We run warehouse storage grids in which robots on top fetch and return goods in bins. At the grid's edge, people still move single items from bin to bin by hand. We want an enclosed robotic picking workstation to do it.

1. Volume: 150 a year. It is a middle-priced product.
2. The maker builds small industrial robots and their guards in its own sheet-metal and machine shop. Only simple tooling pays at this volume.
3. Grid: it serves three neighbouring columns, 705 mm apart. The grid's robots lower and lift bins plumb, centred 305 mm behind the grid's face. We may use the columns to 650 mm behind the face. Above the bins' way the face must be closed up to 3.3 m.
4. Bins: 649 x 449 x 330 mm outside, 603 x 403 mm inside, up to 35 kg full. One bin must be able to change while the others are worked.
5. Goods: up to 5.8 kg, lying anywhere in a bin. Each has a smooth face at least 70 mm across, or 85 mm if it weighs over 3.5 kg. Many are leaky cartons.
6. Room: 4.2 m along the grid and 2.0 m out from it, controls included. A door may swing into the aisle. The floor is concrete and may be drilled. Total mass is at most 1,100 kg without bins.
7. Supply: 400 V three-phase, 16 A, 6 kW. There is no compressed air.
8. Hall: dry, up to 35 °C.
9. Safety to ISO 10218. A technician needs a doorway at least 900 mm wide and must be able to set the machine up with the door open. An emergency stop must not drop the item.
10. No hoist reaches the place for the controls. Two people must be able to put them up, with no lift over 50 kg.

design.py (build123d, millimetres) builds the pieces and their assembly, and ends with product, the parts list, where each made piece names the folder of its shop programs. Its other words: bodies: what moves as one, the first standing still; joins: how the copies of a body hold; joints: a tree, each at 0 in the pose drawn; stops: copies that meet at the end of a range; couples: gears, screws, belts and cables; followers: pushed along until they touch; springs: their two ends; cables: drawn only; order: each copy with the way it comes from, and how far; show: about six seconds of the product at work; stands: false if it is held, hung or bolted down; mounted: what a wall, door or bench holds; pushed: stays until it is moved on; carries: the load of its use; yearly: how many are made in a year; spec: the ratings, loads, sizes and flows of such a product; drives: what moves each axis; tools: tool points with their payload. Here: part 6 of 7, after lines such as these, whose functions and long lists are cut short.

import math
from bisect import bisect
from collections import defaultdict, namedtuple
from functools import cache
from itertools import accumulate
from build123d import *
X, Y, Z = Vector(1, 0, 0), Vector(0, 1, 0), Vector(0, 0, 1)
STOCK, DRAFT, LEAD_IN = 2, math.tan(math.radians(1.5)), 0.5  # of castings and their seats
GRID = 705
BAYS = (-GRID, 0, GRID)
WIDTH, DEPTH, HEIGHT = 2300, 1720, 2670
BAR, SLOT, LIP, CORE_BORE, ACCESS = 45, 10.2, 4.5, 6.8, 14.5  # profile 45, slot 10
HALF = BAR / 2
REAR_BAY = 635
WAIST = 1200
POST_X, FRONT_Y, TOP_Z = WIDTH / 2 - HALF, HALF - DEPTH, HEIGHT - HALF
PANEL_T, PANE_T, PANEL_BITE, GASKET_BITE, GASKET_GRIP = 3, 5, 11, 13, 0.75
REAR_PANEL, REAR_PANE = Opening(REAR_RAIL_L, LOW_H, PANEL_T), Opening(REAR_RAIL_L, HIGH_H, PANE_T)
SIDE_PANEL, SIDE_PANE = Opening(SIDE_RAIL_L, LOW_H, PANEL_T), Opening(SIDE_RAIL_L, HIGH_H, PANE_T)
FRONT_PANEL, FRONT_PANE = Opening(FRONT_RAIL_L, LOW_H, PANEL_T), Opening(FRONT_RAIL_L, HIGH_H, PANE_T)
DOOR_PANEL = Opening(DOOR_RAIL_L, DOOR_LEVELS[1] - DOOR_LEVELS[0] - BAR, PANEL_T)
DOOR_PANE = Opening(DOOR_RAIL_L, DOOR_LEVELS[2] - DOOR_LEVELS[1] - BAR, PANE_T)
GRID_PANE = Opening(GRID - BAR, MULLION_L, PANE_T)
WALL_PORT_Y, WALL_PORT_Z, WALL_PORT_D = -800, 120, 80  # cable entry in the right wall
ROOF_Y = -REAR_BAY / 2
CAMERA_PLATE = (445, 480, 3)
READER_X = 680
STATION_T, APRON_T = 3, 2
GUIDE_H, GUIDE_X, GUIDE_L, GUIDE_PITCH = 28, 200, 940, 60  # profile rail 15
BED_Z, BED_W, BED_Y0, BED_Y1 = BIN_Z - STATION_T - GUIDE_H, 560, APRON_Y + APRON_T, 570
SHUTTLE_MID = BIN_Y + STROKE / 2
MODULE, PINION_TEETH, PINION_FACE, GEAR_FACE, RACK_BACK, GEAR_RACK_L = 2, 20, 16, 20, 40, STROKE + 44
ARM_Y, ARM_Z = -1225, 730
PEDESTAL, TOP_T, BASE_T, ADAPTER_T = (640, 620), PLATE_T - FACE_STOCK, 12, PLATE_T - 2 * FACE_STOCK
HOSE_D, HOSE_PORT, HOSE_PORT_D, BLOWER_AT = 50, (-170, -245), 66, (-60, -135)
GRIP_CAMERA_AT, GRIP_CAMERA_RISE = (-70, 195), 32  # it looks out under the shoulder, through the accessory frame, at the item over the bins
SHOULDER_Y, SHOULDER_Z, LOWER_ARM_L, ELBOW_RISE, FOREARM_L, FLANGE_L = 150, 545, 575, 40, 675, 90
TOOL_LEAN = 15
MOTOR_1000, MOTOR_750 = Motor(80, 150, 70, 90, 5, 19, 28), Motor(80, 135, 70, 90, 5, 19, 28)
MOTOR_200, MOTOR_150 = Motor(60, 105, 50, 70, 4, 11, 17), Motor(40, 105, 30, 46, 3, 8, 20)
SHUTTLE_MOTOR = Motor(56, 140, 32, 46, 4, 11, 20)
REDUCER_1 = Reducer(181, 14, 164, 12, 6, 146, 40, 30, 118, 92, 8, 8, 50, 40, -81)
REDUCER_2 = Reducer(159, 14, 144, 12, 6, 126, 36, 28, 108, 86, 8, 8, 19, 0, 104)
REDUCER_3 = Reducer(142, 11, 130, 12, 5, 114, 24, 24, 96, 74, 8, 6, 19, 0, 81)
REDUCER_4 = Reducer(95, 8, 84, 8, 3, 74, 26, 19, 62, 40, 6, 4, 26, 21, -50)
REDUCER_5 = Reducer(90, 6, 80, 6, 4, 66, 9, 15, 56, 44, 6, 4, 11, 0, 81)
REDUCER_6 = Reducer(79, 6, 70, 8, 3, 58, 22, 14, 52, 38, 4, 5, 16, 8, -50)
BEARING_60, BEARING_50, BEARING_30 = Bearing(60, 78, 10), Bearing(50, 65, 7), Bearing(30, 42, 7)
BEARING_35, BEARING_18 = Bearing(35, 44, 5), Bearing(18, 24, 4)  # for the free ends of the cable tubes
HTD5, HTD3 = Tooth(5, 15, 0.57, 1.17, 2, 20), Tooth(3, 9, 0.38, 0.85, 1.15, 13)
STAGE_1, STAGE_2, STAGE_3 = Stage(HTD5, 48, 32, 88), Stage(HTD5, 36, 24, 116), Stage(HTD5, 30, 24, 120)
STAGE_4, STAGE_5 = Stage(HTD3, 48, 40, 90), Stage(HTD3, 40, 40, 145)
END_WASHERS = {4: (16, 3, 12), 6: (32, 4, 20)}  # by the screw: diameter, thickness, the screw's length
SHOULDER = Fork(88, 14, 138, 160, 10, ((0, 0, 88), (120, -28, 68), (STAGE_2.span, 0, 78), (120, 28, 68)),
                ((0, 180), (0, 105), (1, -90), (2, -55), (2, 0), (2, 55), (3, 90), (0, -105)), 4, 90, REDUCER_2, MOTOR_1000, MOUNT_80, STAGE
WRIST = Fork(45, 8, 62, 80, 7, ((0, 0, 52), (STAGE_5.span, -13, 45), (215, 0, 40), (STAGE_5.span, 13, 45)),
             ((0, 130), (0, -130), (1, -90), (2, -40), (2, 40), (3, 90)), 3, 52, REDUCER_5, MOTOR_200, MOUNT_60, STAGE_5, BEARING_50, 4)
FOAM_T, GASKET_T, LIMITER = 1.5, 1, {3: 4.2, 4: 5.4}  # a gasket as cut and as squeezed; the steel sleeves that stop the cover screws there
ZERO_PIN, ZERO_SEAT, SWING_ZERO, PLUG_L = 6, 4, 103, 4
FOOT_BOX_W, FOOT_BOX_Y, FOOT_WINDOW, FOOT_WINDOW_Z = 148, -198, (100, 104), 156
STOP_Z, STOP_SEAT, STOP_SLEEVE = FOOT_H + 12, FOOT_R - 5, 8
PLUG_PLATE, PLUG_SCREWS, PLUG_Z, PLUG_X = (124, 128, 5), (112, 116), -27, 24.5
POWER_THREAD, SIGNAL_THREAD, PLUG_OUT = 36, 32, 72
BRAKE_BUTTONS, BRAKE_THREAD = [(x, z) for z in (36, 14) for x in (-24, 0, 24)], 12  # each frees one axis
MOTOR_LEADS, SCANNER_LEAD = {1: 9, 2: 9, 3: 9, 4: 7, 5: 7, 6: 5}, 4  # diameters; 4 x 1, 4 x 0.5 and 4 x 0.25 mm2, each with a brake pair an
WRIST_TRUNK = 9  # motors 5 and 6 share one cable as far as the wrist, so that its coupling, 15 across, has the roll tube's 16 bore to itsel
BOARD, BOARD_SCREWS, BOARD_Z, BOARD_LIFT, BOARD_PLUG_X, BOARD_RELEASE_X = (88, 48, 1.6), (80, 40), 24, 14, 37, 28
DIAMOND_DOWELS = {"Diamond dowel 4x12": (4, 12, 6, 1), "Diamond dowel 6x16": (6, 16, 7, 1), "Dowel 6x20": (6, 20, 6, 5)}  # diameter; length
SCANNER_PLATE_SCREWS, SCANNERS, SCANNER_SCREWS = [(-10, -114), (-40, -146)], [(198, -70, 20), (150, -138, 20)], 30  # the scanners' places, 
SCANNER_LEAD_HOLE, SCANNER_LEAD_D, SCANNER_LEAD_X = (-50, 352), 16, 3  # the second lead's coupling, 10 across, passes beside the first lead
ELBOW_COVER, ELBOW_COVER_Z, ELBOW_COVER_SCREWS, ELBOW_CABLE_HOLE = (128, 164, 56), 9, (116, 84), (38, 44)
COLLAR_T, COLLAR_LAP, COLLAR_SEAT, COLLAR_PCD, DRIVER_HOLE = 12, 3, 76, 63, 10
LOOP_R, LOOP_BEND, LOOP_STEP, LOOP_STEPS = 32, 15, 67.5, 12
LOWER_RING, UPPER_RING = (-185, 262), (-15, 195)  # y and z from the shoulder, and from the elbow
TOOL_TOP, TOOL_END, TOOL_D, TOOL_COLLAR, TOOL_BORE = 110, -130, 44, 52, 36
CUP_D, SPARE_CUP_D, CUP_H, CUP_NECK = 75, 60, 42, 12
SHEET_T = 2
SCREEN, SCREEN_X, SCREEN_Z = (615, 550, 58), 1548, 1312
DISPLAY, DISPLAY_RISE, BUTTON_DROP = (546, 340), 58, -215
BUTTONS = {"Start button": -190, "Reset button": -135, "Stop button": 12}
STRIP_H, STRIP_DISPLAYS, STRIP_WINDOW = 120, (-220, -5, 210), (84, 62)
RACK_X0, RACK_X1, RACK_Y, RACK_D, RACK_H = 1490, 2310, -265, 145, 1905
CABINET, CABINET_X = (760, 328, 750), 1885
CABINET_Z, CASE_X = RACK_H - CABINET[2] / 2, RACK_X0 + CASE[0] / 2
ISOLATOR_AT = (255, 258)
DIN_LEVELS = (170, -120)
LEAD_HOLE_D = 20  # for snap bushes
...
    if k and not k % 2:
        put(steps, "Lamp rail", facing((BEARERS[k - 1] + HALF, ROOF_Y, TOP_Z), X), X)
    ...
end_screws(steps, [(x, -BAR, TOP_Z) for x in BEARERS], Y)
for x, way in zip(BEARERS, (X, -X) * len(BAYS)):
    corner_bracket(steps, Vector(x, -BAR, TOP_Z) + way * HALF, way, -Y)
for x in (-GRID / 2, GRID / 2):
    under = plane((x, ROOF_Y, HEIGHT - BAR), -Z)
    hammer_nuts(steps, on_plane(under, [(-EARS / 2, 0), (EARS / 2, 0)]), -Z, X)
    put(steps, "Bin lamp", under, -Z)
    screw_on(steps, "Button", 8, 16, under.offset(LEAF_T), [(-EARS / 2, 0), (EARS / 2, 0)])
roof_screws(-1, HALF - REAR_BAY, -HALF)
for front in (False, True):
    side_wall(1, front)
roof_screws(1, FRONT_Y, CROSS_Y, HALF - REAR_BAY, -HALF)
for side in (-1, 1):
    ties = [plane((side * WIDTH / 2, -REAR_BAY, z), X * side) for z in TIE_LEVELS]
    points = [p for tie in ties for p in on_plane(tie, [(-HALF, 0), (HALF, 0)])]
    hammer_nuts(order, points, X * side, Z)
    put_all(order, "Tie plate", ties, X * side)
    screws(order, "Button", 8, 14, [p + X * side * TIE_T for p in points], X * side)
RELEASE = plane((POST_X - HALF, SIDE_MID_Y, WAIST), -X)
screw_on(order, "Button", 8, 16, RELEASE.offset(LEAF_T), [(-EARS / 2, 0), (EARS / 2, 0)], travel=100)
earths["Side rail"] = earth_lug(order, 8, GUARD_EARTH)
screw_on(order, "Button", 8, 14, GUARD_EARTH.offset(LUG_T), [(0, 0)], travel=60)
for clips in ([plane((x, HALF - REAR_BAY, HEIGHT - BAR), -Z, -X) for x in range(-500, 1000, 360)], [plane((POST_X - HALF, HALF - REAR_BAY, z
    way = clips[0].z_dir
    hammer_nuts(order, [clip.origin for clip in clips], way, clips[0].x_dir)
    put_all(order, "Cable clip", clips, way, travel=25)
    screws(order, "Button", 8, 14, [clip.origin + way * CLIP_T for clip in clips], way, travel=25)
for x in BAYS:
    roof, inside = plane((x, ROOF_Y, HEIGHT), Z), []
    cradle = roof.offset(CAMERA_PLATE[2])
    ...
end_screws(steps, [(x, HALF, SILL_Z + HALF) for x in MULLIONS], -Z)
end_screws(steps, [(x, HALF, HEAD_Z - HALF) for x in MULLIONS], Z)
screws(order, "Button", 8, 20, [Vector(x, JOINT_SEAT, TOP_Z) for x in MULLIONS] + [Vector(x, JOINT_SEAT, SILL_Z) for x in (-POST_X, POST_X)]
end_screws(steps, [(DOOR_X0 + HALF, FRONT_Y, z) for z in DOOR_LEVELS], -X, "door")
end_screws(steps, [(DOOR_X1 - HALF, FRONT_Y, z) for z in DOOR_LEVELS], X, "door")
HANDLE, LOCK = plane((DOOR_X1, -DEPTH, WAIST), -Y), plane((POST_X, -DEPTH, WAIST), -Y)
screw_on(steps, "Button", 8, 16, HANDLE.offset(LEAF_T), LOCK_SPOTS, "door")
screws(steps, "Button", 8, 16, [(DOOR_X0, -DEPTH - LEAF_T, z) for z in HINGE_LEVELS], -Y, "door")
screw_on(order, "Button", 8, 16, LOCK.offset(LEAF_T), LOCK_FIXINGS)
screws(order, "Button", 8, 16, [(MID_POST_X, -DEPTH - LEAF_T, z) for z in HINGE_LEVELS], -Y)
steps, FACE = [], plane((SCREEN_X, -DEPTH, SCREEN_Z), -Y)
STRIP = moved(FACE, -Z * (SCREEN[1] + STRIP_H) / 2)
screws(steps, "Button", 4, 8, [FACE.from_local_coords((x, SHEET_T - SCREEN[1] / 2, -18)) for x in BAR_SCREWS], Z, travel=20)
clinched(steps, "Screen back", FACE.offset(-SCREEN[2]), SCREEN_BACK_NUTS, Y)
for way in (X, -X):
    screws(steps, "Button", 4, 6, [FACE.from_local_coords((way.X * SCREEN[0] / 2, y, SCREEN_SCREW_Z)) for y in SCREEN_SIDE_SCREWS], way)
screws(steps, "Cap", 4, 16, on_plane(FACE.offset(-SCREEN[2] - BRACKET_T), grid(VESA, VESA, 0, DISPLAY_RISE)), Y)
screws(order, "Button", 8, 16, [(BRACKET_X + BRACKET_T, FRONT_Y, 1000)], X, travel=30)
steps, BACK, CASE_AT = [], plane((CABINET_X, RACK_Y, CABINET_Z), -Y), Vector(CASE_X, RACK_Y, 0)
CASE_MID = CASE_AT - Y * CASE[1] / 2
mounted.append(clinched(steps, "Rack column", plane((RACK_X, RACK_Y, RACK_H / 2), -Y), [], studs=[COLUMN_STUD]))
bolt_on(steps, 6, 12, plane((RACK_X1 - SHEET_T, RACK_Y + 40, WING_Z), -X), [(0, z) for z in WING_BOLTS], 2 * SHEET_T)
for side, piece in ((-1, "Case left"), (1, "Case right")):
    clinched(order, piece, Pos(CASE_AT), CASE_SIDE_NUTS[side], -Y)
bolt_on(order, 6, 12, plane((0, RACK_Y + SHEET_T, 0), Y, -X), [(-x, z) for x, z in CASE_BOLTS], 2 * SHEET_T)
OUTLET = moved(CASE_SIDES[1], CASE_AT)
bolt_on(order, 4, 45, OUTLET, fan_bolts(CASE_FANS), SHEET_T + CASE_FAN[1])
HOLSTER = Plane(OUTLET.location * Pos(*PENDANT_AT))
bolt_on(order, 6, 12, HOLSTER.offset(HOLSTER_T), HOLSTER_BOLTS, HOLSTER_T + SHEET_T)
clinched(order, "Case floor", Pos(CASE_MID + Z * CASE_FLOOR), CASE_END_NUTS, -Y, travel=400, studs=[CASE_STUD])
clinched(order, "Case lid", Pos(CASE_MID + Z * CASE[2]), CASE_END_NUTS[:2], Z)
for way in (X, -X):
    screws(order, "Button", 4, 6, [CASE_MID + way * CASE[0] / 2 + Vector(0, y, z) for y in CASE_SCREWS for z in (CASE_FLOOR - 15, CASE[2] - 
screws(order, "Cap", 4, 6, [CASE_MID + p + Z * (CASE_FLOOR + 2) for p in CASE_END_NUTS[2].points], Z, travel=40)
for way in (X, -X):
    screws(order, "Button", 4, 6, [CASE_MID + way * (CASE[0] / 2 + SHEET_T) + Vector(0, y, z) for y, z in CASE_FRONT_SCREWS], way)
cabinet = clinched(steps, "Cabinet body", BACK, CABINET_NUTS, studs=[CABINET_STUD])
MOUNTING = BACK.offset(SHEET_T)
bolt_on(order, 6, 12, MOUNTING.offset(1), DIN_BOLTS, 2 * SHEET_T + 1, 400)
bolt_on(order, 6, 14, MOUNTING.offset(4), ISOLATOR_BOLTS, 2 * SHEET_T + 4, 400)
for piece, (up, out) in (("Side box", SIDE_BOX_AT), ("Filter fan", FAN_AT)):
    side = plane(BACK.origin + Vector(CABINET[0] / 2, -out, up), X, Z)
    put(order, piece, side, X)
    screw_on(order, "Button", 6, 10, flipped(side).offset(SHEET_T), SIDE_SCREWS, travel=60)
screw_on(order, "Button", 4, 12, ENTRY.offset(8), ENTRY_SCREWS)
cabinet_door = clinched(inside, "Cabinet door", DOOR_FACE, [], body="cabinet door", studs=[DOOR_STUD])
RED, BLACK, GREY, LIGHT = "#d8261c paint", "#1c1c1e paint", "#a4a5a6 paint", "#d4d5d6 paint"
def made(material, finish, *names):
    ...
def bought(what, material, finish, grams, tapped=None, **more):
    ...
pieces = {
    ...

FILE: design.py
    **made("aluminium 6061-T6", RED, "Wrist collar"),
    **made("FR4", "green", "Feedback board"),
    **made("aluminium 7075-T6", "aluminium", "Swing drive tube", "Roll drive tube"),
    **made("aluminium 6061-T6", "aluminium", "Swing cable tube", "Roll cable tube", "Motor ring"),
    **made("stainless steel 303", "stainless steel", "Tool flange"),
    **made("stainless steel 430", "stainless steel", "Cup holder"),
    **made("aluminium 6061-T6", "black anodised aluminium", "Tool stem", "Tool socket", "Tool tube", "Tool slide", "Stop collar"),
    **made("acetal (POM)", "black plastic", "Tool bush"),
    **made("stainless steel 304", "stainless steel", "Tool spring"),

    **fasteners,
    "Hammer nut": bought("hammer nut for profile 45, slot 10, M8, steel", "mild steel", "zinc steel", 7, stud(8, 2.5, -6, male=False)),
    "Slot connector": bought("connector plate for profile 45, slot 10, 18 x 20 x 3 with guide rib, for M8, hardened steel", "alloy steel", "zinc steel", 11),
    **{f"Panel nut M{d}": bought(f"panel nut M{d} x {pitch}", "brass", "nickel", d / 2, stud(d, 0, 5, pitch, False)) for d, pitch in ((BRAKE_THREAD, 1), (22, 1.5), (SIGNAL_THREAD, 1.5), (POWER_THREAD, 1.5))},
    **{piece: bought(f"diamond locating pin {d} x {length}, shank p6, head f7 x {head}, guide f7 x {guide}, hardened steel", "alloy steel", "bright steel", round(d**2 * length / 180, 1))
       for piece, (d, length, head, guide) in DIAMOND_DOWELS.items()},
    "Shoulder screw": bought("shoulder screw ISO 7379 10 x 12, M8", "alloy steel", "black steel", 20, stud(8, 0, -13)),
    "Washer": {"bought": "ISO7089 M4"},
    **{f"End washer M{d}": bought(f"countersunk shaft end washer {across} x {t}, for M{d}", "steel", "black steel", round(across**2 * t / 180)) for d, (across, t, _) in END_WASHERS.items()},
    "Stop sleeve": bought(f"spacer sleeve 10.5 x 16 x {STOP_SLEEVE}", "steel", "black steel", 7),
    **{f"Blanking plug {d}": bought(f"rubber blanking plug for a {d} mm hole", "rubber EPDM", "black rubber", 0.4) for d in (ZERO_PIN, DRIVER_HOLE)},
    **{f"Cover sleeve M{d}": bought(f"compression limiter for M{d}, {LIMITER[d]} x 5", "mild steel", "zinc steel", 0.3) for d in LIMITER},
    **{f"Earth lug M{d}": bought(f"ring terminal M{d} for 6 mm2, with toothed ring", "copper", "tin", 3) for d in (6, 8)},
    "Tie mount": bought("push-in cable tie mount with sealing ribs, for a 6.6 mm hole", "TPE", "black rubber", 0.6),
    "Lead bush": bought(f"split rubber cable bush for a {SCANNER_LEAD_D} mm hole, two ways of {SCANNER_LEAD} mm", "rubber EPDM", "black rubber", 1.3),
    "Cable clip": bought("P-clip 22 mm, band 20 wide, rubber-lined steel, M8", "steel", "zinc steel", 22),
    "Floor cover": bought("floor cable cover 140 x 30, cut to length", "PVC", "light grey plastic", 1100),
    "Board spacer": bought(f"spacer sleeve 3.2 x 6 x {BOARD_LIFT}", "PA6", "white plastic", 0.4),
    "Post cap": bought("end cap for profile 45", "PA6", "light grey plastic", 8),
    **{f"{name} gasket": bought(f"rubber channel for slot 10, {opening.t} mm panel, cut to length", "rubber EPDM", "grey rubber", round((opening.w + opening.h) / 8))
       for name, opening in (("Rear panel", REAR_PANEL), ("Rear pane", REAR_PANE), ("Side panel", SIDE_PANEL), ("Side pane", SIDE_PANE), ("Front panel", FRONT_PANEL),
                             ("Front pane", FRONT_PANE), ("Door panel", DOOR_PANEL), ("Door pane", DOOR_PANE), ("Grid pane", GRID_PANE))},
    **{f"{name} grommet": bought(f"rubber grommet for a hole of {hole} mm, {t} mm panel", "rubber EPDM", "black rubber", grams)
       for name, hole, t, grams in (("Rubber", WALL_PORT_D, PANEL_T, 25), ("Case", WALL_PORT_D, SHEET_T, 24), ("Cabinet", WALL_PORT_D, 2 * SHEET_T, 26), ("Hose", HOSE_PORT_D, TOP_T, 32),
                                    ("Mains", MAINS_HOLE, SHEET_T, 4))},
    "Snap bush": bought(f"snap-in cable bush for a hole of {LEAD_HOLE_D} mm, panel to 3.2 mm", "PA6", "black plastic", 1.5),
    **{f"Cabinet hinge {half}": bought(f"{half} half of a weld-on lift-off bullet hinge 10 x 50 with flags, 18 kg a pair", "mild steel S235", LIGHT, 20) for half in ("pin", "socket")},
    **{f"Hinge {side} leaf": bought("hinge for profile 45, heavy", "zinc", "aluminium", 110) for side in ("post", "door")},
    "Door lock": bought("guard lock with a 1000 N holding magnet and coded switch, 24 V 6 W, two safety outputs", "aluminium", "aluminium", 800,
                        [{"male": False, "d": 12, "pitch": 1, "from": LOCK_SOCKET.origin, "to": LOCK_SOCKET.offset(-10).origin}]),
    "Lock plug": bought("moulded plug M12, eight poles, keyed", "TPU", "#d6c832 plastic", 25, stud(12, 0, -8, 1)),
    "Corner bracket": bought("corner bracket 43 x 43 for profile 45, die-cast", "aluminium", "aluminium", 60),
    "Blanking cap": bought("blanking cap for a 22 mm hole, IP65", "PA6", "dark grey plastic", 8, stud(22, 0, -14, 1.5)),
    "Door handle": bought("door handle with the guard lock's coded tongue", "aluminium", "aluminium", 350),
    "Release station": bought("escape release button in a box, 2 NC, 24 V", "PC", "light grey plastic", 220),
    "Bin lamp": bought("LED spot lamp 24 V 12 W", "aluminium", "white paint", 300),
    "Camera": bought("3D camera with projector, Ethernet with power, 48 V 45 W", "aluminium", "#6c6d70 paint", 3600, threads(*CAMERA_HOLES)),
    "Barcode reader": bought("barcode reader, Ethernet with power, 48 V 8 W", "aluminium", BLACK, 450, threads(*READER_HOLES)),
    "Grip camera": bought("camera for the gripped item, 90 degree lens, Ethernet with power, 48 V 5 W", "aluminium", BLACK, 600),
    "Guide rail": bought(f"profile rail 15, {GUIDE_L} long, with two carriages of 11.4 kN", "bearing steel", "bright steel", 1360),
    "Guide carriage": bought(f"profile rail 15, {GUIDE_L} long, with two carriages of 11.4 kN", "bearing steel", "bright steel", 180, threads(*CARRIAGE_HOLES)),
    "End stop": bought("end stop for profile rail 15, steel with polyurethane pads", "steel", "black steel", 150),
    "End sensor": bought("inductive sensor 24 V 0.3 W, 4 mm range", "PBT", "orange plastic", 25),
    "Bin sensor": bought("photoelectric sensor with background suppression, 24 V 0.5 W, 60 mm range", "PBT", "black plastic", 25),
    "Gear motor": bought("brushless planetary gear motor 24 V 100 W, 300 rpm, 2.5 N m, with encoder", "steel", "black steel", 1500, threads(motor_holes(SHUTTLE_MOTOR))),
    "Gear motor shaft": bought("brushless planetary gear motor 24 V 100 W, 300 rpm, 2.5 N m, with encoder", "steel", "bright steel", 35, threads(*shaft_end(SHUTTLE_MOTOR.shaft, SHUTTLE_MOTOR.reach))),
    "Pinion": bought("spur gear module 2, 20 teeth, 16 wide, with hub, through bore 11 H7 and keyway DIN 6885", "steel C45", "black steel", 145),
    "Gear rack": bought(f"gear rack module 2, 20 x 22, {GEAR_RACK_L} long", "steel C45", "black steel", 1800, threads(*GEAR_RACK_HOLES)),
    "Item scanner": bought("barcode scanner with lamp, 24 V 6 W, Ethernet", "aluminium", "#d6c832 paint", 240, threads(*SCANNER_HOLES)),
    "Bin": bought("storage bin 649 x 449 x 330", "PP", "#8c8d8f plastic", 4500, prop=True),
    "Carton": bought("carton of goods", "card", "white", 900, prop=True),
    "Can": bought("can of goods", "card", "white", 700, prop=True),
    "Blower": bought("two-stage side channel blower 400 V 1.5 kW, 87 m3/h, 480 mbar", "aluminium", "aluminium", 33000,
                     [{"male": False, "d": PORT_D, "pitch": PORT_PITCH, "from": [x, y, BLOWER_H], "to": [x, y, BLOWER_H - 22]} for x, y in BLOWER_PORTS]),
    **{name: bought(what, "aluminium", "aluminium", grams, stud(PORT_D, 0, -18, PORT_PITCH) + stud(PORT_D, high, high - 22, PORT_PITCH, False))
       for name, what, high, grams in (("Relief valve", "vacuum relief valve G 1 1/4 with inlet screen, set to 450 mbar", RELIEF_H, 600),
                                       ("Vacuum valve", "bistable 4/2 vacuum valve G 1 1/4 with vacuum sensor, 24 V 18 W, which stays as set without power", VALVE_H, 1100))},
    "Vacuum filter": bought("vacuum filter G 1 1/4, with a cuff for spiral hose 40", "PP", "black plastic", 600, stud(PORT_D, 0, -18, PORT_PITCH)),
    "Union seat": bought("threaded half of a flat-seated pipe union G 1 1/4, with its gasket", "cast iron", "zinc steel", 380, stud(PORT_D, 0, -18, PORT_PITCH) + stud(UNION_THREAD, UNION_HEX, UNION_FACE, PORT_PITCH)),
    "Union tail": bought("collared half of a flat-seated pipe union G 1 1/4", "cast iron", "zinc steel", 190, stud(PORT_D, UNION_H, UNION_H - 22, PORT_PITCH, False)),
    "Union nut": bought("nut G 2 of a pipe union G 1 1/4", "cast iron", "zinc steel", 210, stud(UNION_THREAD, UNION_HEX + 3, UNION_LIP, PORT_PITCH, False)),
    "Silencer": bought("in-line silencer G 1 1/4, with a cuff for spiral hose 40", "steel", "zinc steel", 560, stud(PORT_D, 0, -18, PORT_PITCH)),
    "Exhaust outlet": bought("wall flange with a cuff for spiral hose 40, for air to 150 C", "aluminium", "aluminium", 90),
    "Rubber mount": bought("rubber mount 30 x 25, M8 stud and thread", "rubber NR", "black rubber", 45, stud(8, 0, -10) + stud(8, BLOWER_LIFT, BLOWER_LIFT - 13, male=False)),
    "Suction cup": bought(f"bellows suction cup {CUP_D} mm, high flow, snap-on neck", "silicone rubber", "#7fb4c8 rubber", 28),
    "Spare cup": bought("bellows suction cup 60 mm, high flow, snap-on neck", "silicone rubber", "#a9c2dc rubber", 20),
    "Coupling magnet": bought("ring pot magnet 42 x 30 x 8, neodymium, 150 N", "steel", "nickel", 40),
    "Slide key": bought("parallel key DIN6885 A 5 x 5 x 20, steel C45", "steel C45", "bright steel", 4),
    "Hose elbow": bought("swivel elbow with sealed union nut M40 x 1.5 and a cuff for spiral hose 40", "PA6-GF30", "black plastic", 100, stud(TOOL_SPIGOT, 4, 26, SPIGOT_PITCH, False)),
    "Arm socket": bought("circular socket M36 with its plug, 24 poles, 500 V 13 A each, keyed", "zinc", "black steel", 300, stud(POWER_THREAD, 0, -14, 1.5)),
    "Signal socket": bought("circular socket M32 with its plug, 37 poles, 60 V 5 A each, screened, keyed", "zinc", "black steel", 230, stud(SIGNAL_THREAD, 0, -14, 1.5)),
    "Brake button": bought("sealed push button 12 mm with guard collar, momentary, 1 NO, 24 V 2 A", "PA6", "black plastic", 6, stud(BRAKE_THREAD, 0, -14, 1)),
    "Wrist plug": bought("hybrid servo plug M12, keyed, 250 V 6 A, its coupling sleeve with a hexagon of 13", "brass", "nickel", 22, stud(12, 0, -8, 1)),
    "Loop post": bought(f"male-female hexagon standoff M3 x {STANDOFF_L} + 6, 5.5 across flats, brass", "brass", "brass", 6.68,
                        stud(STANDOFF_M, -1.5 * STANDOFF_PITCH, -STANDOFF_STUD) + stud(STANDOFF_M, STANDOFF_L, STANDOFF_L - STANDOFF_DEPTH, male=False)),
    "Tie saddle": bought("screw-on cable tie saddle for M3", "PA6", "black plastic", 0.5),
    "Lead splitter": bought(f"moulded cable breakout, {WRIST_TRUNK} mm to {MOTOR_LEADS[5]} and {MOTOR_LEADS[6]} mm", "TPU", "black plastic", 6),
    **{f"Lead coupling {d}": bought(f"in-line plug and socket, keyed and latched, for a cable of {d} mm", "PA6", "black plastic", 2 * d) for d in (SCANNER_LEAD, MOTOR_LEADS[4], WRIST_TRUNK)},
    "Touch panel": bought("touch panel PC 24 inch, Ethernet with power, 48 V 45 W, VESA 100", "aluminium", "#b4b5b7 plastic", 5500, threads(*TOUCH_HOLES)),
    "Start button": bought("push button 22 mm, green, 1 NO, 24 V", "PA6", "green plastic", 40, stud(22, 0, -14, 1.5)),
    "Reset button": bought("push button 22 mm, blue, 1 NO, 24 V", "PA6", "blue plastic", 40, stud(22, 0, -14, 1.5)),
    "Stop button": bought("compact emergency stop for a 22 mm hole, latching mushroom, two forced NC contacts, 24 V", "PA6", "red plastic", 70, stud(22, 0, -16, 1.5)),
    "Stop legend": bought("yellow collar for an emergency stop button", "PA6", "yellow plastic", 10),
    "Display bar": bought("bar of three bin displays with confirm buttons, 48 V 6 W", "aluminium", "white paint", 1500, threads(*DISPLAY_BAR_HOLES)),
    "Display bezel": bought("bar of three bin displays with confirm buttons, 48 V 6 W", "ABS", "dark grey plastic", 40),
    "Display glass": bought("bar of three bin displays with confirm buttons, 48 V 6 W", "glass", "#b4b5b7 plastic", 20),
    "Clamping lever": bought("clamping lever M8 x 16", "zinc", "aluminium", 70, stud(8, 0, -16)),
    "Isolator": bought("isolator 400 V 32 A, three poles, base mounted, with extension shaft", "PA6", "dark grey plastic", 340),
    "Isolator handle": bought("door coupling handle, lockable, holds the door while on", "PA6", "#e8442c plastic", 110, stud(22, 0, -14, 1.5)),
    "Mode switch": bought("panel key switch 22 mm, 2 positions, maintained, 1 NO + 1 NC, 24 V", "PA6", "black plastic", 80, stud(22, 0, -14, 1.5)),
    "Pendant socket": bought("circular socket M22 with its plug, 19 poles, 60 V 3 A each, screened, keyed", "zinc", "black steel", 110, stud(22, 0, -14, 1.5)),
    "Teach pendant": bought("teach pendant 24 V 10 W with touch screen, three-position enabling switch and emergency stop, two channels each", "ABS", "dark grey plastic", 1100),
    "Pendant holder": bought("wall holder for the teach pendant, with cable hook", "aluminium", BLACK, 330),
    "Case fan": bought("axial fan 120 x 120 x 38, 24 V 7 W, 185 m3/h", "PBT", "black plastic", 240),
    "Side box": bought("terminal box, sheet steel, 290 x 240 x 170, with 32 A terminals and an M25 gland", "steel", LIGHT, 4200, threads(*SIDE_UNIT_HOLES)),
    "Filter fan": bought("filter fan with hood 24 V 12 W", "ABS", "black plastic", 1400, threads(*SIDE_UNIT_HOLES)),
    "Cable entry": bought("cable entry plate with seven closed membranes, IP54", "PA6", "dark grey plastic", 110),
    "Cabinet seal": bought(f"self-adhesive foam strip {SEAL_W} x {SEAL_T}, cut to length", "foam", "black rubber", 20),
    "Outlet grille": bought("snap-in exhaust filter with its mat, for a cut-out of 92 x 92, IP54", "ABS", "dark grey plastic", 90),
    "Outlet filter": bought("filter mat G3, 8 thick, cut to size", "felt", "white", 12),
    "Cabinet lock": bought("quarter-turn cam lock for a double-bit key, with stops and detent, IP65", "zinc", LIGHT, 35, stud(22, 0, -14, 1.5)),
    "Cabinet cam": bought("quarter-turn cam lock for a double-bit key, with stops and detent, IP65", "steel", "zinc steel", 45),
    "DIN rail": bought("DIN rail 35 x 7.5, 620 long", "steel", "zinc steel", 200),
    "Drive controller": bought("six-axis drive controller 400 V 4 kW with a built-in transformer for 230 V axes, a 24 V control input, six relay brake outputs, a pendant port, safe zones, safely limited speed, safe stop 1 and safe torque off", "steel", "dark grey paint", 38000),
    "Vision computer": bought("vision computer with graphics processor and three powered camera ports, 230 V 600 W", "steel", "dark grey paint", 12000),
    "Backup supply": bought("backup supply 230 V 1000 VA", "steel", "dark grey paint", 9000),
    "Circuit breaker": bought("circuit breaker 400 V 16 A, three poles", "PA6", "light grey plastic", 350),
    "Motor protector": bought("motor protection circuit breaker 400 V, 2.8 to 4 A", "PA6", "dark grey plastic", 340),
    "Branch breaker": bought("circuit breaker with 30 mA residual current trip, 230 V 10 A, two poles", "PA6", "light grey plastic", 220),
    "Fuse block": bought("electronic fuse block 24 V 40 A, eight channels of 2 to 20 A", "PA6", "green plastic", 200),
    "Terminal block": bought("row of earth, neutral and 0 V terminals, 6 mm2", "PA6", "yellow plastic", 240),
    "End clamp": bought("screw end clamp for DIN rail", "PA6", "light grey plastic", 12),
    "Contactor": bought("contactor 400 V 18 A, four poles, coil 24 V, mirror contact", "PA6", "dark grey plastic", 480),
    "Blower contactor": bought("contactor 400 V 9 A, three poles, coil 24 V", "PA6", "dark grey plastic", 290),
    "Power supply": bought("power supply, three-phase 400 V to 24 V 40 A", "aluminium", "aluminium", 1500),
    "Safety controller": bought("safety controller 24 V 5 W, two channels, with prompt and delayed outputs", "PA6", "yellow plastic", 400),
    "Network switch": bought("network switch, twelve ports that give power, 24 V 80 W", "aluminium", "dark grey paint", 550),
    "Remote IO": bought("I/O controller module 24 V 4 W, 16 inputs, 8 outputs of 2 A and a CAN port", "PA6", "light grey plastic", 350),
    "Shuttle driver": bought("brushless motor driver 24 V 12 A with safe torque off", "PA6", "green plastic", 250),
}
for motor, grams, torque in ((MOTOR_1000, 3600, 3.2), (MOTOR_750, 3100, 2.4), (MOTOR_200, 1250, 0.64), (MOTOR_150, 700, 0.48)):
    what, size = f"AC servo motor {MOTORS[motor]}, {torque} N m, 230 V, with 24 V spring brake, multi-turn encoder and keyed hybrid connector", MOTORS[motor]
    pieces[f"Motor {size} stator"] = bought(what, "steel", "black paint", round(0.55 * grams), threads(motor_holes(motor)) + [MOTOR_6_THREAD] * (motor is MOTOR_150))
    pieces[f"Motor {size} rotor"] = bought(what, "steel", "bright steel", round(0.22 * grams), threads(*shaft_end(motor.shaft, motor.reach)))
    pieces[f"Motor {size} brake"] = bought(what, "steel", "grey steel", round(0.19 * grams))
    pieces[f"Motor {size} encoder"] = bought(what, "PA6", "dark blue plastic", round(0.04 * grams))
    if motor.side in PLUG_H:
        pieces[f"Motor {size} plug"] = bought(what, "PA6", "black plastic", 15)
for axis, (reducer, kind, grams) in enumerate(((REDUCER_1, "cycloidal reducer, hollow, 81 to 1, 265 N m", 8000), (REDUCER_2, "cycloidal reducer, 103 to 1, 412 N m", 6300),
                                               (REDUCER_3, "strain wave reducer, high-torque unit 32, 80 to 1, 153 N m", 3100), (REDUCER_4, "strain wave reducer, hollow unit 20, 50 to 1, 25 N m", 1380),
                                               (REDUCER_5, "strain wave reducer, flat unit 20, 80 to 1, 24 N m", 750), (REDUCER_6, "strain wave reducer, high-torque unit 17, 50 to 1, 21 N m", 620)), 1):
    what = kind + ", with its output bearing and seals"
    pieces[f"Reducer {axis} housing"] = bought(what, "alloy steel", "grey steel", round(0.6 * grams), threads(REDUCER_6_HOLES) if axis == 6 else None)
    pieces[f"Reducer {axis} output"] = bought(what, "bearing steel", "bright steel", round(0.27 * grams), threads(output_holes(reducer)))
    pieces[f"Reducer {axis} input"] = bought(what, "alloy steel", "bright steel", round(0.13 * grams), threads(*input_holes(reducer)))
for bearing, grams in ((BEARING_60, 104), (BEARING_50, 52), (BEARING_30, 26), (BEARING_35, 15), (BEARING_18, 4)):
    for ring in ("outer", "inner"):
        pieces[f"Bearing {bearing.bore} {ring} ring"] = bought(f"thin section bearing {bearing.bore} x {bearing.od} x {bearing.width}, radial, sealed, clearance C3", "bearing steel", "bright steel", grams / 2)
for name, stage in (("Belt 1", STAGE_1), ("Belt 2", STAGE_2), ("Belt 3", STAGE_3), ("Belt 4", STAGE_4), ("Belt 5", STAGE_5)):
    length = stage.teeth * stage.tooth.pitch
    pieces[name] = bought(f"timing belt HTD {stage.tooth.pitch}M, {stage.tooth.width} wide, endless, {length} long", "rubber", "black rubber", round(length * stage.tooth.width * stage.tooth.pitch / 1450), flexible=True)
for name, tooth, teeth, bore, grams in (("Swing pulley", HTD5, 48, 48, 140), ("Roll pulley", HTD3, 48, 28, 35), ("Bend pulley", HTD3, 40, 11, 32), *((f"Pulley {n} teeth {b} bore", t, n, b, g) for t, n, b, g in (
        (HTD5, 32, 19, 85), (HTD5, 24, 19, 45), (HTD5, 36, 19, 115), (HTD5, 30, 19, 75), (HTD3, 40, 11, 35)))):
    pieces[name] = bought(f"timing pulley HTD {tooth.pitch}M, {teeth} teeth, {tooth.width} mm belt, through bore {bore} H7" + ", with hub and keyway DIN 6885" * (bore in KEYS), "aluminium 6061", "aluminium", grams)

# ================================================================ Cables
# 400 V, 3 phases, neutral and earth, 14 A of 16: building - side box - isolator - circuit breaker - two contactors in series - drive controller (6 A), whose transformer feeds the axes.
#   From the circuit breaker, ahead of those contactors: motor protector - blower contactor - blower (3.6 A), and the power supply (1.6 A).
# 230 V, 2.6 A: branch breaker - backup supply - vision computer, which feeds the three roof cameras through their network cables.
# 24 V, 30 A of 40: power supply - fuse block - safety controller, network switch, remote I/O, case fans, pedestal fans, and the drive controller's control input (6 A),
#   which keeps its processor, safe zones, encoders, scanners and brake supply alive through a stop; behind the contactors' fourth poles (15 A)
#   the three shuttle drivers, on a CAN lead from the remote I/O that goes on from driver to driver, each with an 8 mm cable (power, encoder) to its gear motor.
#   Their 0 V goes back past the contactors: a wire of 2.5 mm2 each - terminal block - 6 mm2 - fuse block - power supply.
# The network switch links the grid's controller, drive controller, vision computer and remote I/O, and links and feeds barcode reader, grip camera, touch panel and display bar.
# Axes 1 to 3 (230 V, 5.5 A, 16 A peak, 1 mm2) and 4 to 6 (1.6 A, 5 A peak, 0.5 mm2; axis 6 1.2 A, 4 A peak, 0.25 mm2): drive controller - 18 mm cable of 19 cores - power socket -
#   one hybrid cable each (phases, earth, 24 V brake, encoder), 5 and 6 in one sheath as far as the wrist, through the hollow joints to the motor's plug.
#   Each motor's earth core bonds the link that carries it.
# 14 mm cable - signal socket (32 of 37 poles): 24 V, six brake lines, six encoder data pairs and the two item scanners.
# Feedback board: 5 V for the encoders; a 3.6 V 2.6 Ah cell that keeps their turn counts for a year without power; a 31 V clamp on each brake coil,
#   so that it closes in about 30 ms; and 24 V to the six release buttons on the plug plate, which work with the contactors open.
# Both stop buttons, door lock and escape release: two channels each to the safety controller. It has the drives brake the arm under power and set the brakes,
#   and drops both contactors 0.5 s later (stop category 1). Two more channels to the grid's controller stop its robots over the three columns.
#   The blower runs on through such a stop and the valve stays as it is, so the cup keeps its item.
# Mode switch, and the pendant's enabling switch through its socket: two channels each to the safety controller. With the key at set-up the door may stand open:
#   the contactors are in only while the enabling switch is held in the middle, the drive controller obeys the pendant alone and holds the tool to 250 mm/s,
#   the shuttle drivers are held at safe torque off, and the grid's robots stay stopped (ISO 10218).
# Start and reset buttons: safety controller. End, bin and vacuum sensors: remote I/O inputs. Blower contactor, lamps, filter fan: remote I/O outputs,
#   as are the valve's two coils: one joins the cup to the blower; the other vents the cup and lets the blower draw free air, unloaded.
# A shuttle leaves the grid only when its bin sensor sees a bin and the grid's controller reports the gripper clear.
# Earth: side box - terminal block - a wire each to cabinet, cabinet door, column, case, pedestal and guard,
#   and to power supply, backup supply, drive controller (and so the motors and the arm) and the earth core of the blower's cable.
cables, GREY_LEAD, EARTH = [], "light grey rubber", "yellow rubber"


def run(body, origin, *points):
    return [(body, Vector(origin) + Vector(p)) for p in points]


def fixed(*points):
    return run("frame", (0, 0, 0), *points)


def rounded(d, corners, ease=3.5):
    """Straight from corner to corner, with a bend of so many diameters' radius at each."""
    ways = [(b - a).normalized() for (_, a), (_, b) in zip(corners, corners[1:])]
    through = [[*corners[0], ways[0]]]
    for k, (body, p) in enumerate(corners[1:-1]):
        room = min((p - corners[k][1]).length / (2.05 if k else 1.05), (p - corners[k + 2][1]).length / (2.05 if k + 3 < len(corners) else 1.05))
        reach = min(ease * d * math.tan(math.radians(ways[k].get_angle(ways[k + 1])) / 2) + 1, room)
        through += [[body, p - ways[k] * reach, ways[k]], [body, p + ways[k + 1] * reach, ways[k + 1]]]
    return [*through, [*corners[-1], ways[-1]]]


def coiled(body, on, r, start, by, count, rise):
    """About the plane's normal from the angle start, by so many degrees from point to point."""
    spots = [polar(2 * r, 1, start + by * k)[0] for k in range(count + 1)]
    return [[body, on.from_local_coords((x, y, rise * k / count)), (on.y_dir * x - on.x_dir * y) * math.copysign(1 / r, by)] for k, (x, y) in enumerate(spots)]


def cable(d, through, finish="black rubber"):
    cables.append({"d": d, "finish": finish, "through": through})


def lead(d, corners, finish="black rubber", ease=3.5):
    cable(d, rounded(d, corners, ease), finish)


def lane(corners, by):
    return [(body, p + Vector(by)) for body, p in corners]


# ---- The vacuum hose, from the filter up the back of the arm
LOWER_EYE, UPPER_EYE = SHOULDER_AT + Vector(0, *LOWER_RING), ELBOW_AT + Vector(0, *UPPER_RING)
cable(HOSE_D, [
    ["frame", valves + Z * (RELIEF_H + VALVE_H + FILTER_H), Z], ["frame", FOOT_AT + Vector(*HOSE_PORT, 90), Z], ["swing", FOOT_AT + Vector(-10, -130, 450), Vector(0.35, 0.4, 0.85)],
    ["lower arm", LOWER_EYE - Z * 30, Z], ["lower arm", LOWER_EYE + Z * 330, Z], ["elbow", UPPER_EYE - Y * 10, Vector(0, 1, 0.2)], ["elbow", UPPER_EYE + Vector(15, 420, 85), Y],
    *(["flange", TOOL.from_local_coords((0, -ELBOW_TAIL - back, TOOL_TOP + 2 + ELBOW_BEND)), Y] for back in (CUFF_L, 0))])
# The exhaust hose, of silicone-coated glass cloth, keeps clear of the belt hatch
cable(HOSE_D, [*(["frame", outlet + Z * (SILENCER_H + up), Z] for up in (0, CUFF_L)), ["frame", outlet + Vector(80, 135, SILENCER_H + CUFF_L + 157), Vector(0.5, 0.85, 0)],
               *(["frame", EXHAUST.offset(OUTLET_FLANGE[1] + 3 + back).origin, Y] for back in (CUFF_L, 0))], "red rubber")

# ---- The arm's harness
SOCKET_IN = Vector(PLUG_X, FOOT_BOX_Y + 16 - PLUG_PLATE[2], FOOT_WINDOW_Z + PLUG_Z)
SIGNAL_IN = SOCKET_IN - X * 2 * PLUG_X
MOTOR_2_AT, MOTOR_3_Z = Vector(0, SHOULDER_Y, SHOULDER_Z) + SHOULDER_WAY * STAGE_2.span, LOWER_ARM_L - STAGE_3.span
TO_LOWER_ARM = run("swing", FOOT_AT, (66, MOTOR_2_AT.Y, 318), MOTOR_2_AT + X * 66, MOTOR_2_AT + X * 122, (122, SHOULDER_Y, SHOULDER_Z)) + run("lower arm", SHOULDER_AT, (5, 0, 0), (5, 0, 220))
TO_ELBOW = TO_LOWER_ARM + run("lower arm", SHOULDER_AT, (44, 0, 262), (55, 0, MOTOR_3_Z - 4), (103, 0, MOTOR_3_Z + 4), (103, 0, LOWER_ARM_L))


def to_swing(k, by, start=SOCKET_IN):
    """From a socket, down through the foot's deck, round the service loop with its coupling, and up the cable tube."""
    (x, _, z), by = BASE_COUPLINGS[k], Vector(by)
    down = lane(run("frame", FOOT_AT, (52, -168, start.Z), (52, -78, start.Z), (*FOOT_CABLE_HOLE, start.Z), (*FOOT_CABLE_HOLE, 20), (46, -75, z)), by * 0.6)
    loop = run("frame", FOOT_AT, (46 + by.X, -160, z), (x, -160, z), (x, -55, z), (by.X, by.Y, z))
    return run("frame", FOOT_AT, start + Vector(by.X, 0, by.Y)) + down + loop + run("swing", FOOT_AT, (by.X, by.Y, 318))


def to_forearm(by):
    """On through the elbow's back wall, round the loop under its cover, and along the roll tube to the splitter."""
    (x, y, z), high, r = ELBOW_COUPLING, ELBOW_RISE + 2.5, 3 * WRIST_TRUNK + 0.5
    hole = Vector(x, 0, ELBOW_CABLE_HOLE[1])
    first, *loop, last = coiled("elbow", plane(ELBOW_AT + Vector(x - r, y, z - COUPLING_LENGTH / 2), -Y), r, 0, -65, 3, 0)
    down = to_swing(3, by) + lane(TO_ELBOW, by) + run("elbow", ELBOW_AT, (42, 0, 2), hole - Y * 45, hole + Y * y) + [first[:2]]
    onward = [last[:2]] + run("elbow", ELBOW_AT, (0, y, high), (0, y + 100, high)) + run("forearm", SPLITTER.origin, (0, -120, 0), (0, 0, 0))
    return rounded(WRIST_TRUNK, down, 3) + loop + rounded(WRIST_TRUNK, onward, 3)


def motor_plug(axis, motor, body, way, reach=28):
    """The last straight into a motor's plug, which the cable leaves along that way."""
    face, x0, x1 = motor_faces[axis], *(socket_outline(motor)[k][0] for k in (0, 1))
    middle = face.from_local_coords(((x0 + x1) / 2, 0, motor_levels(motor)[1] - SOCKET_H - PLUG_H[motor.side] + 6))
    end = middle + way * motor.side * (0.08 if abs(way.dot(face.x_dir)) > 0.5 else 0.22)
    return [(body, end + way * reach), (body, end)]


lead(MOTOR_LEADS[1], run("frame", FOOT_AT, SOCKET_IN + Vector(14, 0, 6), (48, TAIL_COUPLING.Y, TAIL_COUPLING.Z), TAIL_COUPLING), ease=3)
lead(MOTOR_LEADS[1], run("frame", FOOT_AT, TAIL_COUPLING, (-56, TAIL_COUPLING.Y, TAIL_COUPLING.Z)) + motor_plug(1, MOTOR_1000, "frame", -X, 35), ease=3)
lead(MOTOR_LEADS[2], to_swing(0, (-8, -7, 0)) + motor_plug(2, MOTOR_1000, "swing", -motor_faces[2].y_dir))
lead(MOTOR_LEADS[3], to_swing(1, (-8, 6, 0)) + lane(TO_LOWER_ARM, (-8, 8, -8)) + run("lower arm", SHOULDER_AT, (36, 38, 262)) + motor_plug(3, MOTOR_750, "lower arm", Y))
lead(MOTOR_LEADS[4], to_swing(2, (7, -8, 0)) + lane(TO_ELBOW, (3, -8, 5)) + run("elbow", ELBOW_AT, (50, -6, 3)) + motor_plug(4, MOTOR_200, "elbow", X))
cable(WRIST_TRUNK, to_forearm((5, 2.5, 3)))
lead(MOTOR_LEADS[5], run("forearm", SPLITTER.origin, Z * BRANCH_AT[5]) + run("forearm", WRIST_AT, (0, -WRIST_CABLE_HOLE[0] - 7, BRANCH_AT[5])) + motor_plug(5, MOTOR_200, "forearm", -Y, 37), ease=3)
PLUG_END, LOOP_LOW = MOTOR_6_SOCKET.origin.X + WRIST_PLUG_L, WRIST.gap + WRIST.wall + STOCK + MOTOR_LEADS[6] / 2 + 0.2
LOOP_TOP = plane(WRIST_AT + X * (PLUG_END + LOOP_BEND), X)
*wrist_coil, (_, coil_end, _) = coiled("forearm", LOOP_TOP.offset(-1), LOOP_R, -22.5, -LOOP_STEP, LOOP_STEPS, LOOP_LOW - PLUG_END - LOOP_BEND + 1)
cable(MOTOR_LEADS[6], [["tilt", WRIST_AT + X * PLUG_END, X], ["tilt", LOOP_TOP.origin + Z * LOOP_BEND, Z],
                       *coiled("forearm", moved(LOOP_TOP, (Y + Z) * LOOP_BEND), LOOP_BEND, 90, -90, 1, 0), *wrist_coil,
                       *rounded(MOTOR_LEADS[6], [("forearm", coil_end)] + run("forearm", WRIST_AT, (LOOP_LOW, -84, 0), (LOOP_LOW, -105, 0), (64, -150, 20), (64, -190, 20), (64, -WRIST_CABLE_HOLE[0], 5),
                                                                              (0, -WRIST_CABLE_HOLE[0], BRANCH_AT[6])) + run("forearm", SPLITTER.origin, Z * BRANCH_AT[6]))])
cable(2, [["tilt", SADDLE.from_local_coords((x, 0, z)), way] for x, z, way in ((-5, 0, X), (-5, 7, X), (0, 12, Y), (5, 7, -X), (5, 0, -X))], "black plastic")  # the tie on the post
for k, (side, (y, z, rise)) in enumerate(zip((1, -1), SCANNERS)):
    x, back = SCANNER_LEAD_HOLE[0] + SCANNER_LEAD_X * side, Vector(-SHOULDER.gap - 22, SHOULDER_Y + y, SHOULDER_Z + z)
    look = Vector(0, math.cos(math.radians(rise)), math.sin(math.radians(rise)))
    start, *onward = to_swing(4 + k, (4 + 2.5 * side, 10, -6), SIGNAL_IN - Z * (16 + 2 * side))
    lead(SCANNER_LEAD, [start, ("frame", start[1] + Y * 18), *onward] + run("swing", FOOT_AT, (x, 20, 312), (x, 58, SCANNER_LEAD_HOLE[1]), (x, 125 - 3 * side, SCANNER_LEAD_HOLE[1]),
                                                                           (back.X, 125 - 3 * side, SCANNER_LEAD_HOLE[1]), back - look * 70, back - look * 25))
for link, left, right in harness_ties:  # over the harness in each cable cheek
    cable(2, [[link, left, right - left], [link, (left + right) / 2 + X * (2.2 if link == "forearm" else 22), right - left], [link, right, right - left]], "black plastic")
BOARD_PLUG = Vector(BOARD_PLUG_X, FOOT_BOX_Y + BOARD_LIFT + BOARD[2] + 6, FOOT_WINDOW_Z + BOARD_Z)
lead(5, run("frame", FOOT_AT, SIGNAL_IN + Z * 8, (-PLUG_X, -164, SIGNAL_IN.Z + 8), (-BOARD_PLUG.X, -164, BOARD_PLUG.Z), (-BOARD_PLUG.X, BOARD_PLUG.Y, BOARD_PLUG.Z)))
lead(5, run("frame", FOOT_AT, BOARD_PLUG, (BOARD_PLUG.X, -164, BOARD_PLUG.Z), (PLUG_X, -164, SOCKET_IN.Z), SOCKET_IN))
lead(6, run("frame", FOOT_AT, SIGNAL_IN, SIGNAL_IN + Y * 22, SOCKET_IN + Vector(-6, 22, 0), SOCKET_IN - X * 6))  # the encoders' data pairs join the motor cables here
for k, (x, z) in enumerate(BRAKE_BUTTONS):
    tail, over, end = FOOT_BOX_Y + 15 - PLUG_PLATE[2], BOARD_PLUG.Z + BOARD[1] / 2 + 4, Vector(BOARD_RELEASE_X, BOARD_PLUG.Y, BOARD_PLUG.Z + 10 - 2.5 * k)
    lead(2.4, run("frame", FOOT_AT, (x, tail, FOOT_WINDOW_Z + z), (x + k // 3 * 8, tail + 1.5, over), (end.X, -166, over), (end.X, -166, end.Z), end))

# ---- From the cell to the rack
INTO_CASE = fixed((1330, CASE_MID.Y, WALL_PORT_Z), (RACK_X0 + 50, CASE_MID.Y, WALL_PORT_Z), (RACK_X0 + 50, CASE_MID.Y, RISER_LOW))
RISER = fixed((RISER_X, CASE_MID.Y, RISER_LOW), (RISER_X, RACK_Y + 70, RISER_LOW), (RISER_X, RACK_Y + 70, RISER_HIGH), (RISER_X, RACK_Y - 80, RISER_HIGH))
THROUGH_WALL = fixed((1010, WALL_PORT_Y, WALL_PORT_Z), (1330, WALL_PORT_Y, WALL_PORT_Z))
laid, crossing, drops = [], [], []


def next_lane():
    """The places in a bundle, from its middle outward."""
    r, a = 5 * math.sqrt(len(laid)), 2.4 * len(laid)
    laid.append(Vector(r * math.cos(a), r * math.cos(a), r * math.sin(a)))
    return laid[-1]


def terminal(device, side, number=0):
    """The way onto the upper (1) or lower (-1) terminals of a device on a rail."""
    _, rail, x = [place for place in DIN_PLACES if place[0] == device][number]
    end = Vector(CABINET_X + x, RACK_Y - 40, CABINET_Z + DIN_LEVELS[rail] + side * DIN_DEVICES[device][1] / 2)
    return fixed(end + Z * side * 70, end)


def onto(device, number=0, by=Vector()):
    """From under the case's lid to a device in the case, or through the column to one in the cabinet."""
    if device in CASE_DEVICES:
        (_, _, h), x = CASE_DEVICES[device]
        return lane(fixed((CASE_X + x, CASE_MID.Y, RISER_LOW)), by) + lane(fixed((CASE_X + x, CASE_MID.Y, CASE_FLOOR + h)), (by.X, by.Y, 0))
    (_, below), (_, end) = lane(terminal(device, -1, number), (by.X / 2, by.Y / 3, 0))
    through = lane(RISER, (by.X, by.Z, by.Z))
    corner = through[-1][1]
    if end.Z < CABINET_Z:
        return through + fixed((end.X, end.Y, corner.Z), end)
    return through + fixed((corner.X, corner.Y, below.Z), below, end)


def home_run(d, corners, device, number=0, finish="black rubber", way=THROUGH_WALL):
    by = next_lane()
    lead(d, corners + lane(way + INTO_CASE, by) + onto(device, number, by), finish)


def under_the_cover(d, x):
    """Along the pedestal's side, then under the floor cover to the wall."""
    crossing.append(d + 2)
    y = WALL_PORT_Y + 39 - sum(crossing) + d / 2
    return fixed((x, y, 10), (945, y, 10))


home_run(6, run("frame", DECK.origin + Vector(*GRIP_CAMERA_AT, 50), (42, 0, 0), (405, 0, 0), (405, 0, -750)) + under_the_cover(6, 335), "Network switch")
for side, d, x in ((1, 18, 349), (-1, 14, 367)):
    plug = FOOT_AT + Vector(side * PLUG_X, FOOT_BOX_Y - PLUG_PLATE[2] - PLUG_OUT, SOCKET_IN.Z)
    y = -1600 + 10 * side
    home_run(d, fixed(plug, (plug.X, y, plug.Z), (plug.X, y, 10), (x, y, 10)) + under_the_cover(d, x), "Drive controller")
home_run(10, run("frame", BLOWER.origin, (BLOWER_MOTOR_R, 0, 340), (260, 0, 340), (260, 110, 15), (441, 110, 15)) + under_the_cover(10, 381), "Blower contactor")
home_run(5, run("frame", valves + Z * (RELIEF_H + VALVE_H / 2), (0, 85, 0), (0, 290, 0), (370, 290, 0)) + fixed((200, -1180, 50), (391, -1180, 50)) + under_the_cover(5, 391), "Remote IO")
home_run(4, earths["Pedestal base"][:1] + fixed((400, ARM_Y + BASE_EARTH[1], BASE_T + 3)) + under_the_cover(4, 400), "Terminal block", finish=EARTH)
FAN_TAILS = on_plane(BACK_SKIN.offset(-CASE_FAN[1] / 2), [(x, z - CASE_FAN[0] / 2) for x, z in PEDESTAL_FANS[::-1]])
for tail, onward in zip(FAN_TAILS, FAN_TAILS[1:]):  # from fan to fan
    lead(4, fixed(tail + X * 30, tail + Vector(30, 0, -20), onward - Vector(30, 0, 20), onward - X * 30))
home_run(4, run("frame", FAN_TAILS[-1], (-40, 0, 0), (-40, 0, -480), (-40, 45, -480), (279, 45, -480)) + under_the_cover(4, 409), "Fuse block")
home_run(4, earths["Side rail"], "Terminal block", finish=EARTH, way=fixed((1010, WALL_PORT_Y - 100, WALL_PORT_Z)) + THROUGH_WALL)
for k, x in enumerate(BAYS):
    under_the_apron = lambda u: fixed((990 + u, -80 - u, 10), (990 + u, -710, 10))
    home_run(8, fixed((x, SHUTTLE_MID, BED_Z - STATION_T - SHUTTLE_MOTOR.length), (x, SHUTTLE_MID, 10)) + under_the_apron(8 * k), "Shuttle driver", k)
    for n, (u, y) in enumerate(SENSORS):
        home_run(4, run("frame", (x + u, y, 0), (19, 0, BED_Z + 9), (SENSOR_LEAD, 0, BED_Z + 9), (SENSOR_LEAD, 0, 10)) + under_the_apron(23 + 12 * k + 4 * n), "Remote IO")

CLIP_X, CLIP_Y, CLIP_Z = POST_X - HALF - CLIP_R, HALF - REAR_BAY + CLIP_REACH, HEIGHT - BAR - CLIP_R


def through_the_clips(*corners):
    """Joins the bundle that runs under the roof and down the post."""
    drops.append([*polar(13, 6), (0, 0)][len(drops)])
    a, b = drops[-1]
    return lane(fixed(*corners, (CLIP_X, CLIP_Y, 420)), (a, b, a)) + fixed((1010, WALL_PORT_Y, 320))


def along_the_roof(x):
    return through_the_clips((x, CLIP_Y, CLIP_Z), (CLIP_X, CLIP_Y, CLIP_Z))


for x in BAYS:
    socket, hole = Vector(x + CAMERA_LEAD[0], ROOF_Y - CAMERA_HALF + 12, HEIGHT + CAMERA_PLATE[2] + 43), ROOF_Y + CAMERA_LEAD[1]
    home_run(7, fixed(socket, (socket.X, hole, socket.Z), (socket.X, hole, CLIP_Z)) + along_the_roof(socket.X), "Vision computer", finish=GREY_LEAD)
for x in (-GRID / 2, GRID / 2):
    home_run(4, fixed((x, ROOF_Y - 32, CLIP_Z)) + along_the_roof(x), "Remote IO", finish=GREY_LEAD)
home_run(5, fixed(READER.origin - Z * READER_DROP, (READER_X, CROSS_Y, CLIP_Z - 8), (READER_X + 120, CROSS_Y, CLIP_Z - 8)) + along_the_roof(READER_X + 160), "Network switch", finish=GREY_LEAD)
home_run(5, fixed(RELEASE.origin + Vector(-CLIP_R, 0, -36), (CLIP_X, SIDE_MID_Y, WAIST - 70)) + through_the_clips((CLIP_X, CLIP_Y, WAIST - 70)), "Safety controller", finish=GREY_LEAD)

DUCT, BAR_END = FACE.from_local_coords((SCREEN_DUCT[0], 30 - SCREEN[1] / 2, SCREEN_DUCT[1])), STRIP.origin.Z - STRIP_H / 2
BUTTON_AT = {piece: FACE.from_local_coords((x, BUTTON_DROP - 10, -30)) for piece, x in BUTTONS.items()}
for k, (start, device) in enumerate(((fixed((DUCT.X - 5, DUCT.Y, SCREEN_Z + DISPLAY_RISE - DISPLAY[1] / 2 - 10)), "Network switch"),
                                     (fixed(BUTTON_AT["Stop button"], (BUTTON_AT["Stop button"].X, DUCT.Y, DUCT.Z - 3), DUCT + Vector(5, 0, -3)), "Safety controller"),
                                     (fixed((DUCT.X + 55, DUCT.Y, BAR_END)), "Network switch"))):
    x = BRACKET_X + 8 + 7 * k
    home_run(5, start + fixed((start[-1][1].X, DUCT.Y, BAR_END - 80 - 15 * k), (x, FRONT_Y, 720 - 25 * k), (x, FRONT_Y, 6), (x, -1100, 6)), device, finish=GREY_LEAD, way=[])
for piece in ("Start button", "Reset button"):
    lead(3, fixed(BUTTON_AT[piece], BUTTON_AT[piece] - Z * 22, BUTTON_AT["Stop button"] - Vector(3, 0, 22), BUTTON_AT["Stop button"] - X * 3))
home_run(5, run("frame", LOCK.origin, (0, -12, -LOCK_TAIL - LOCK_PLUG_L), (0, -12, -540), (42, -12, -580), (42, 45, 6 - WAIST), (52, 620, 6 - WAIST)), "Safety controller", finish=GREY_LEAD, way=[])

# ---- In the rack
ISOLATOR, SIDE_BOX_Y = MOUNTING.from_local_coords((*ISOLATOR_AT, 38)), RACK_Y - SIDE_BOX_AT[1]
WALL_X = CABINET_X + CABINET[0] / 2 - 40
lead(12, fixed((2200, 60, 8), (2200, -95, 8), (2200, -95, 1560), (MAINS_X, -95, WING_Z), (MAINS_X, SIDE_BOX_Y, WING_Z), (WALL_X, SIDE_BOX_Y, WING_Z), (WALL_X, ISOLATOR.Y, ISOLATOR.Z),
               ISOLATOR + X * ISOLATOR_BODY[0] / 2))
breaker = terminal("Circuit breaker", 1)[1][1]
lead(8, fixed(ISOLATOR - X * ISOLATOR_BODY[0] / 2, (breaker.X, ISOLATOR.Y, ISOLATOR.Z), breaker))
TERMINALS = terminal("Terminal block", 1)
for y, finish in ((12, EARTH), (-12, "blue rubber")):  # earth and neutral
    lead(5, fixed((MAINS_X, SIDE_BOX_Y + y, WING_Z + 12), (WALL_X, SIDE_BOX_Y + y, WING_Z + 12), (WALL_X, SIDE_BOX_Y + y, TERMINALS[0][1].Z)) + lane(TERMINALS, (y, 0, 0)), finish)
lead(4, earths["Cabinet body"][:1] + fixed((earths["Cabinet body"][0][1].X, RACK_Y - 45, TERMINALS[0][1].Z)) + lane(TERMINALS, (24, 0, 0)), EARTH)
lead(4, earths["Cabinet door"] + run("frame", BACK.origin, (-320, -270, -120), (-345, -290, -300), (-345, -160, -330)) + lane(terminal("Terminal block", -1), (-30, 0, 0)), EARTH)  # slack along the hinge
lead(4, earths["Rack column"] + fixed((RISER_X, RACK_Y + 70, 1060)) + onto("Terminal block")[2:], EARTH)
lead(4, earths["Case floor"] + fixed((earths["Case floor"][1][1].X, CASE_MID.Y - 126, RISER_LOW)) + onto("Terminal block", by=Vector(8, 8, 8)), EARTH)
lead(4, fixed((CABINET_X + CABINET[0] / 2 + FAN[0] - 30, RACK_Y - FAN_AT[1], CABINET_Z + FAN_AT[0]), (2180, RACK_Y - FAN_AT[1], CABINET_Z + FAN_AT[0]), (2180, RACK_Y - 150, CABINET_Z)) + terminal("Remote IO", 1))
for k, corner in enumerate(on_plane(OUTLET.offset(-SHEET_T - CASE_FAN[1]), [(y + 52, z - 40) for y, z in CASE_FANS])):
    lead(3, fixed(corner, corner - X * 60) + onto("Fuse block", by=Vector(-10, -10, 4 * k - 10)))
for k, (spot, behind, device) in enumerate(((MODE_SWITCH_AT, 46, "Safety controller"), (PENDANT_SOCKET_AT, 16, "Safety controller"), (PENDANT_SOCKET_AT, 16, "Drive controller"))):
    tail, top = OUTLET.from_local_coords((*spot, 6 - behind if behind > 20 else -behind)), CASE_FLOOR + CASE_DEVICES["Drive controller"][0][2] + 40 + 10 * k
    turn = tail + Z * 9 if behind > 20 else tail - X * 22
    lead(5, fixed(*([turn] if behind > 20 else [tail, turn]), (turn.X, turn.Y, top), (turn.X - 70, turn.Y, top)) + onto(device, by=Vector(12, -12, 6 * k - 16)))
HANK_R, HANK_TURNS, PENDANT_LEAD = 130, 8, 8  # 6.5 m, which reaches through the door to the cup rack and the arm
HANK = Plane(HOLSTER.location * Pos(0, PENDANT_LEAD / 2 + 2 - HOOK[1] - HANK_R, PENDANT_LEAD))
cable(PENDANT_LEAD, [["frame", OUTLET.from_local_coords((*PENDANT_SOCKET_AT, PLUG_OUT)), X], ["frame", OUTLET.from_local_coords((PENDANT_SOCKET_AT[0], PENDANT_SOCKET_AT[1] - 30, PLUG_OUT + 30)), -Z],
                     *coiled("frame", HANK, HANK_R, 0, -60, 6 * HANK_TURNS - 3, PENDANT_LEAD * HANK_TURNS - 2),
                     ["frame", HOLSTER.from_local_coords((PENDANT_GLAND[0], -PENDANT_GLAND[1], HOLSTER_T + 1 + PENDANT[2] / 2)), Z]])
for k, (d, start, end) in enumerate(((8, ("Circuit breaker", -1), ("Contactor", -1, 1)), (6, ("Contactor", 1, 1), ("Contactor", 1, 0)), (6, ("Circuit breaker", -1), ("Motor protector", -1)),
                                     (6, ("Motor protector", -1), ("Blower contactor", 1)), (4, ("Remote IO", 1), ("Blower contactor", 1)), (4, ("Safety controller", -1), ("Shuttle driver", 1)),
                                     (6, ("Circuit breaker", -1), ("Power supply", -1)), (5, ("Circuit breaker", -1), ("Branch breaker", -1)), (4, ("Terminal block", 1), ("Branch breaker", -1)),
                                     (8, ("Power supply", 1), ("Fuse block", 1)), (5, ("Fuse block", 1), ("Safety controller", 1)), (5, ("Fuse block", 1), ("Contactor", 1, 1)),
                                     (4, ("Safety controller", 1), ("Contactor", 1, 0)), (5, ("Fuse block", -1), ("Network switch", 1)), (5, ("Fuse block", -1), ("Remote IO", 1)),
                                     (5, ("Network switch", 1), ("Remote IO", 1)), *((5, ("Contactor", -1, 0), ("Shuttle driver", 1, n)) for n in range(3)),
                                     (4, ("Remote IO", 1), ("Shuttle driver", 1)), *((4, ("Shuttle driver", 1, n), ("Shuttle driver", 1, n + 1)) for n in range(2)))):
    lead(d, lane(terminal(*start)[::-1] + terminal(*end), (0, 18 - 4 * (k % 6), 0)))
for k, (d, start, end) in enumerate(((10, "Contactor", "Drive controller"), (7, "Branch breaker", "Backup supply"), (5, "Safety controller", "Drive controller"),
                                     (6, "Fuse block", "Drive controller"), (5, "Network switch", "Drive controller"), (5, "Network switch", "Vision computer"))):
    a, b = polar(50, 6, 20)[k]
    lead(d, onto(start, by=Vector(a, a, b))[::-1] + onto(end, by=Vector(a, b, b)))
lead(7, lane(onto("Backup supply")[::-1] + onto("Vision computer"), (0, 70, 0)))

for d, device, x in ((6, "Network switch", -12), (7, "Safety controller", -22)):  # to the grid's controller, out of the column's open back
    lead(d, fixed((RISER_X + x, 60, 8), (RISER_X + x, -95, 8), (RISER_X + x, -95, 900), (RISER_X + x, RACK_Y + 75, 1000)) + onto(device, by=Vector(x, 0, 5))[2:])
for d, x, end in ((5, -36, ("Fuse block", -1)), *((4, 38 - 5 * n, ("Shuttle driver", 1, n)) for n in range(3))):  # 0 V
    lead(d, lane(TERMINALS[::-1], (x, 24, 0)) + lane(terminal(*end), (10, 24, 0)), "dark blue rubber")
for side, x, device in ((1, -24, "Power supply"), (-1, 30, "Blower contactor")):
    lead(4, lane(terminal("Terminal block", side)[::-1], (x, 12, 0)) + lane(terminal(device, -1), (-12, 12, 0)), EARTH)
for device, by in (("Drive controller", Vector(16, 16, 19)), ("Backup supply", Vector(24, 24, -4))):
    lead(4, onto("Terminal block", by=by)[::-1] + onto(device, by=by), EARTH)

UPRIGHT = -TOOL_LEAN
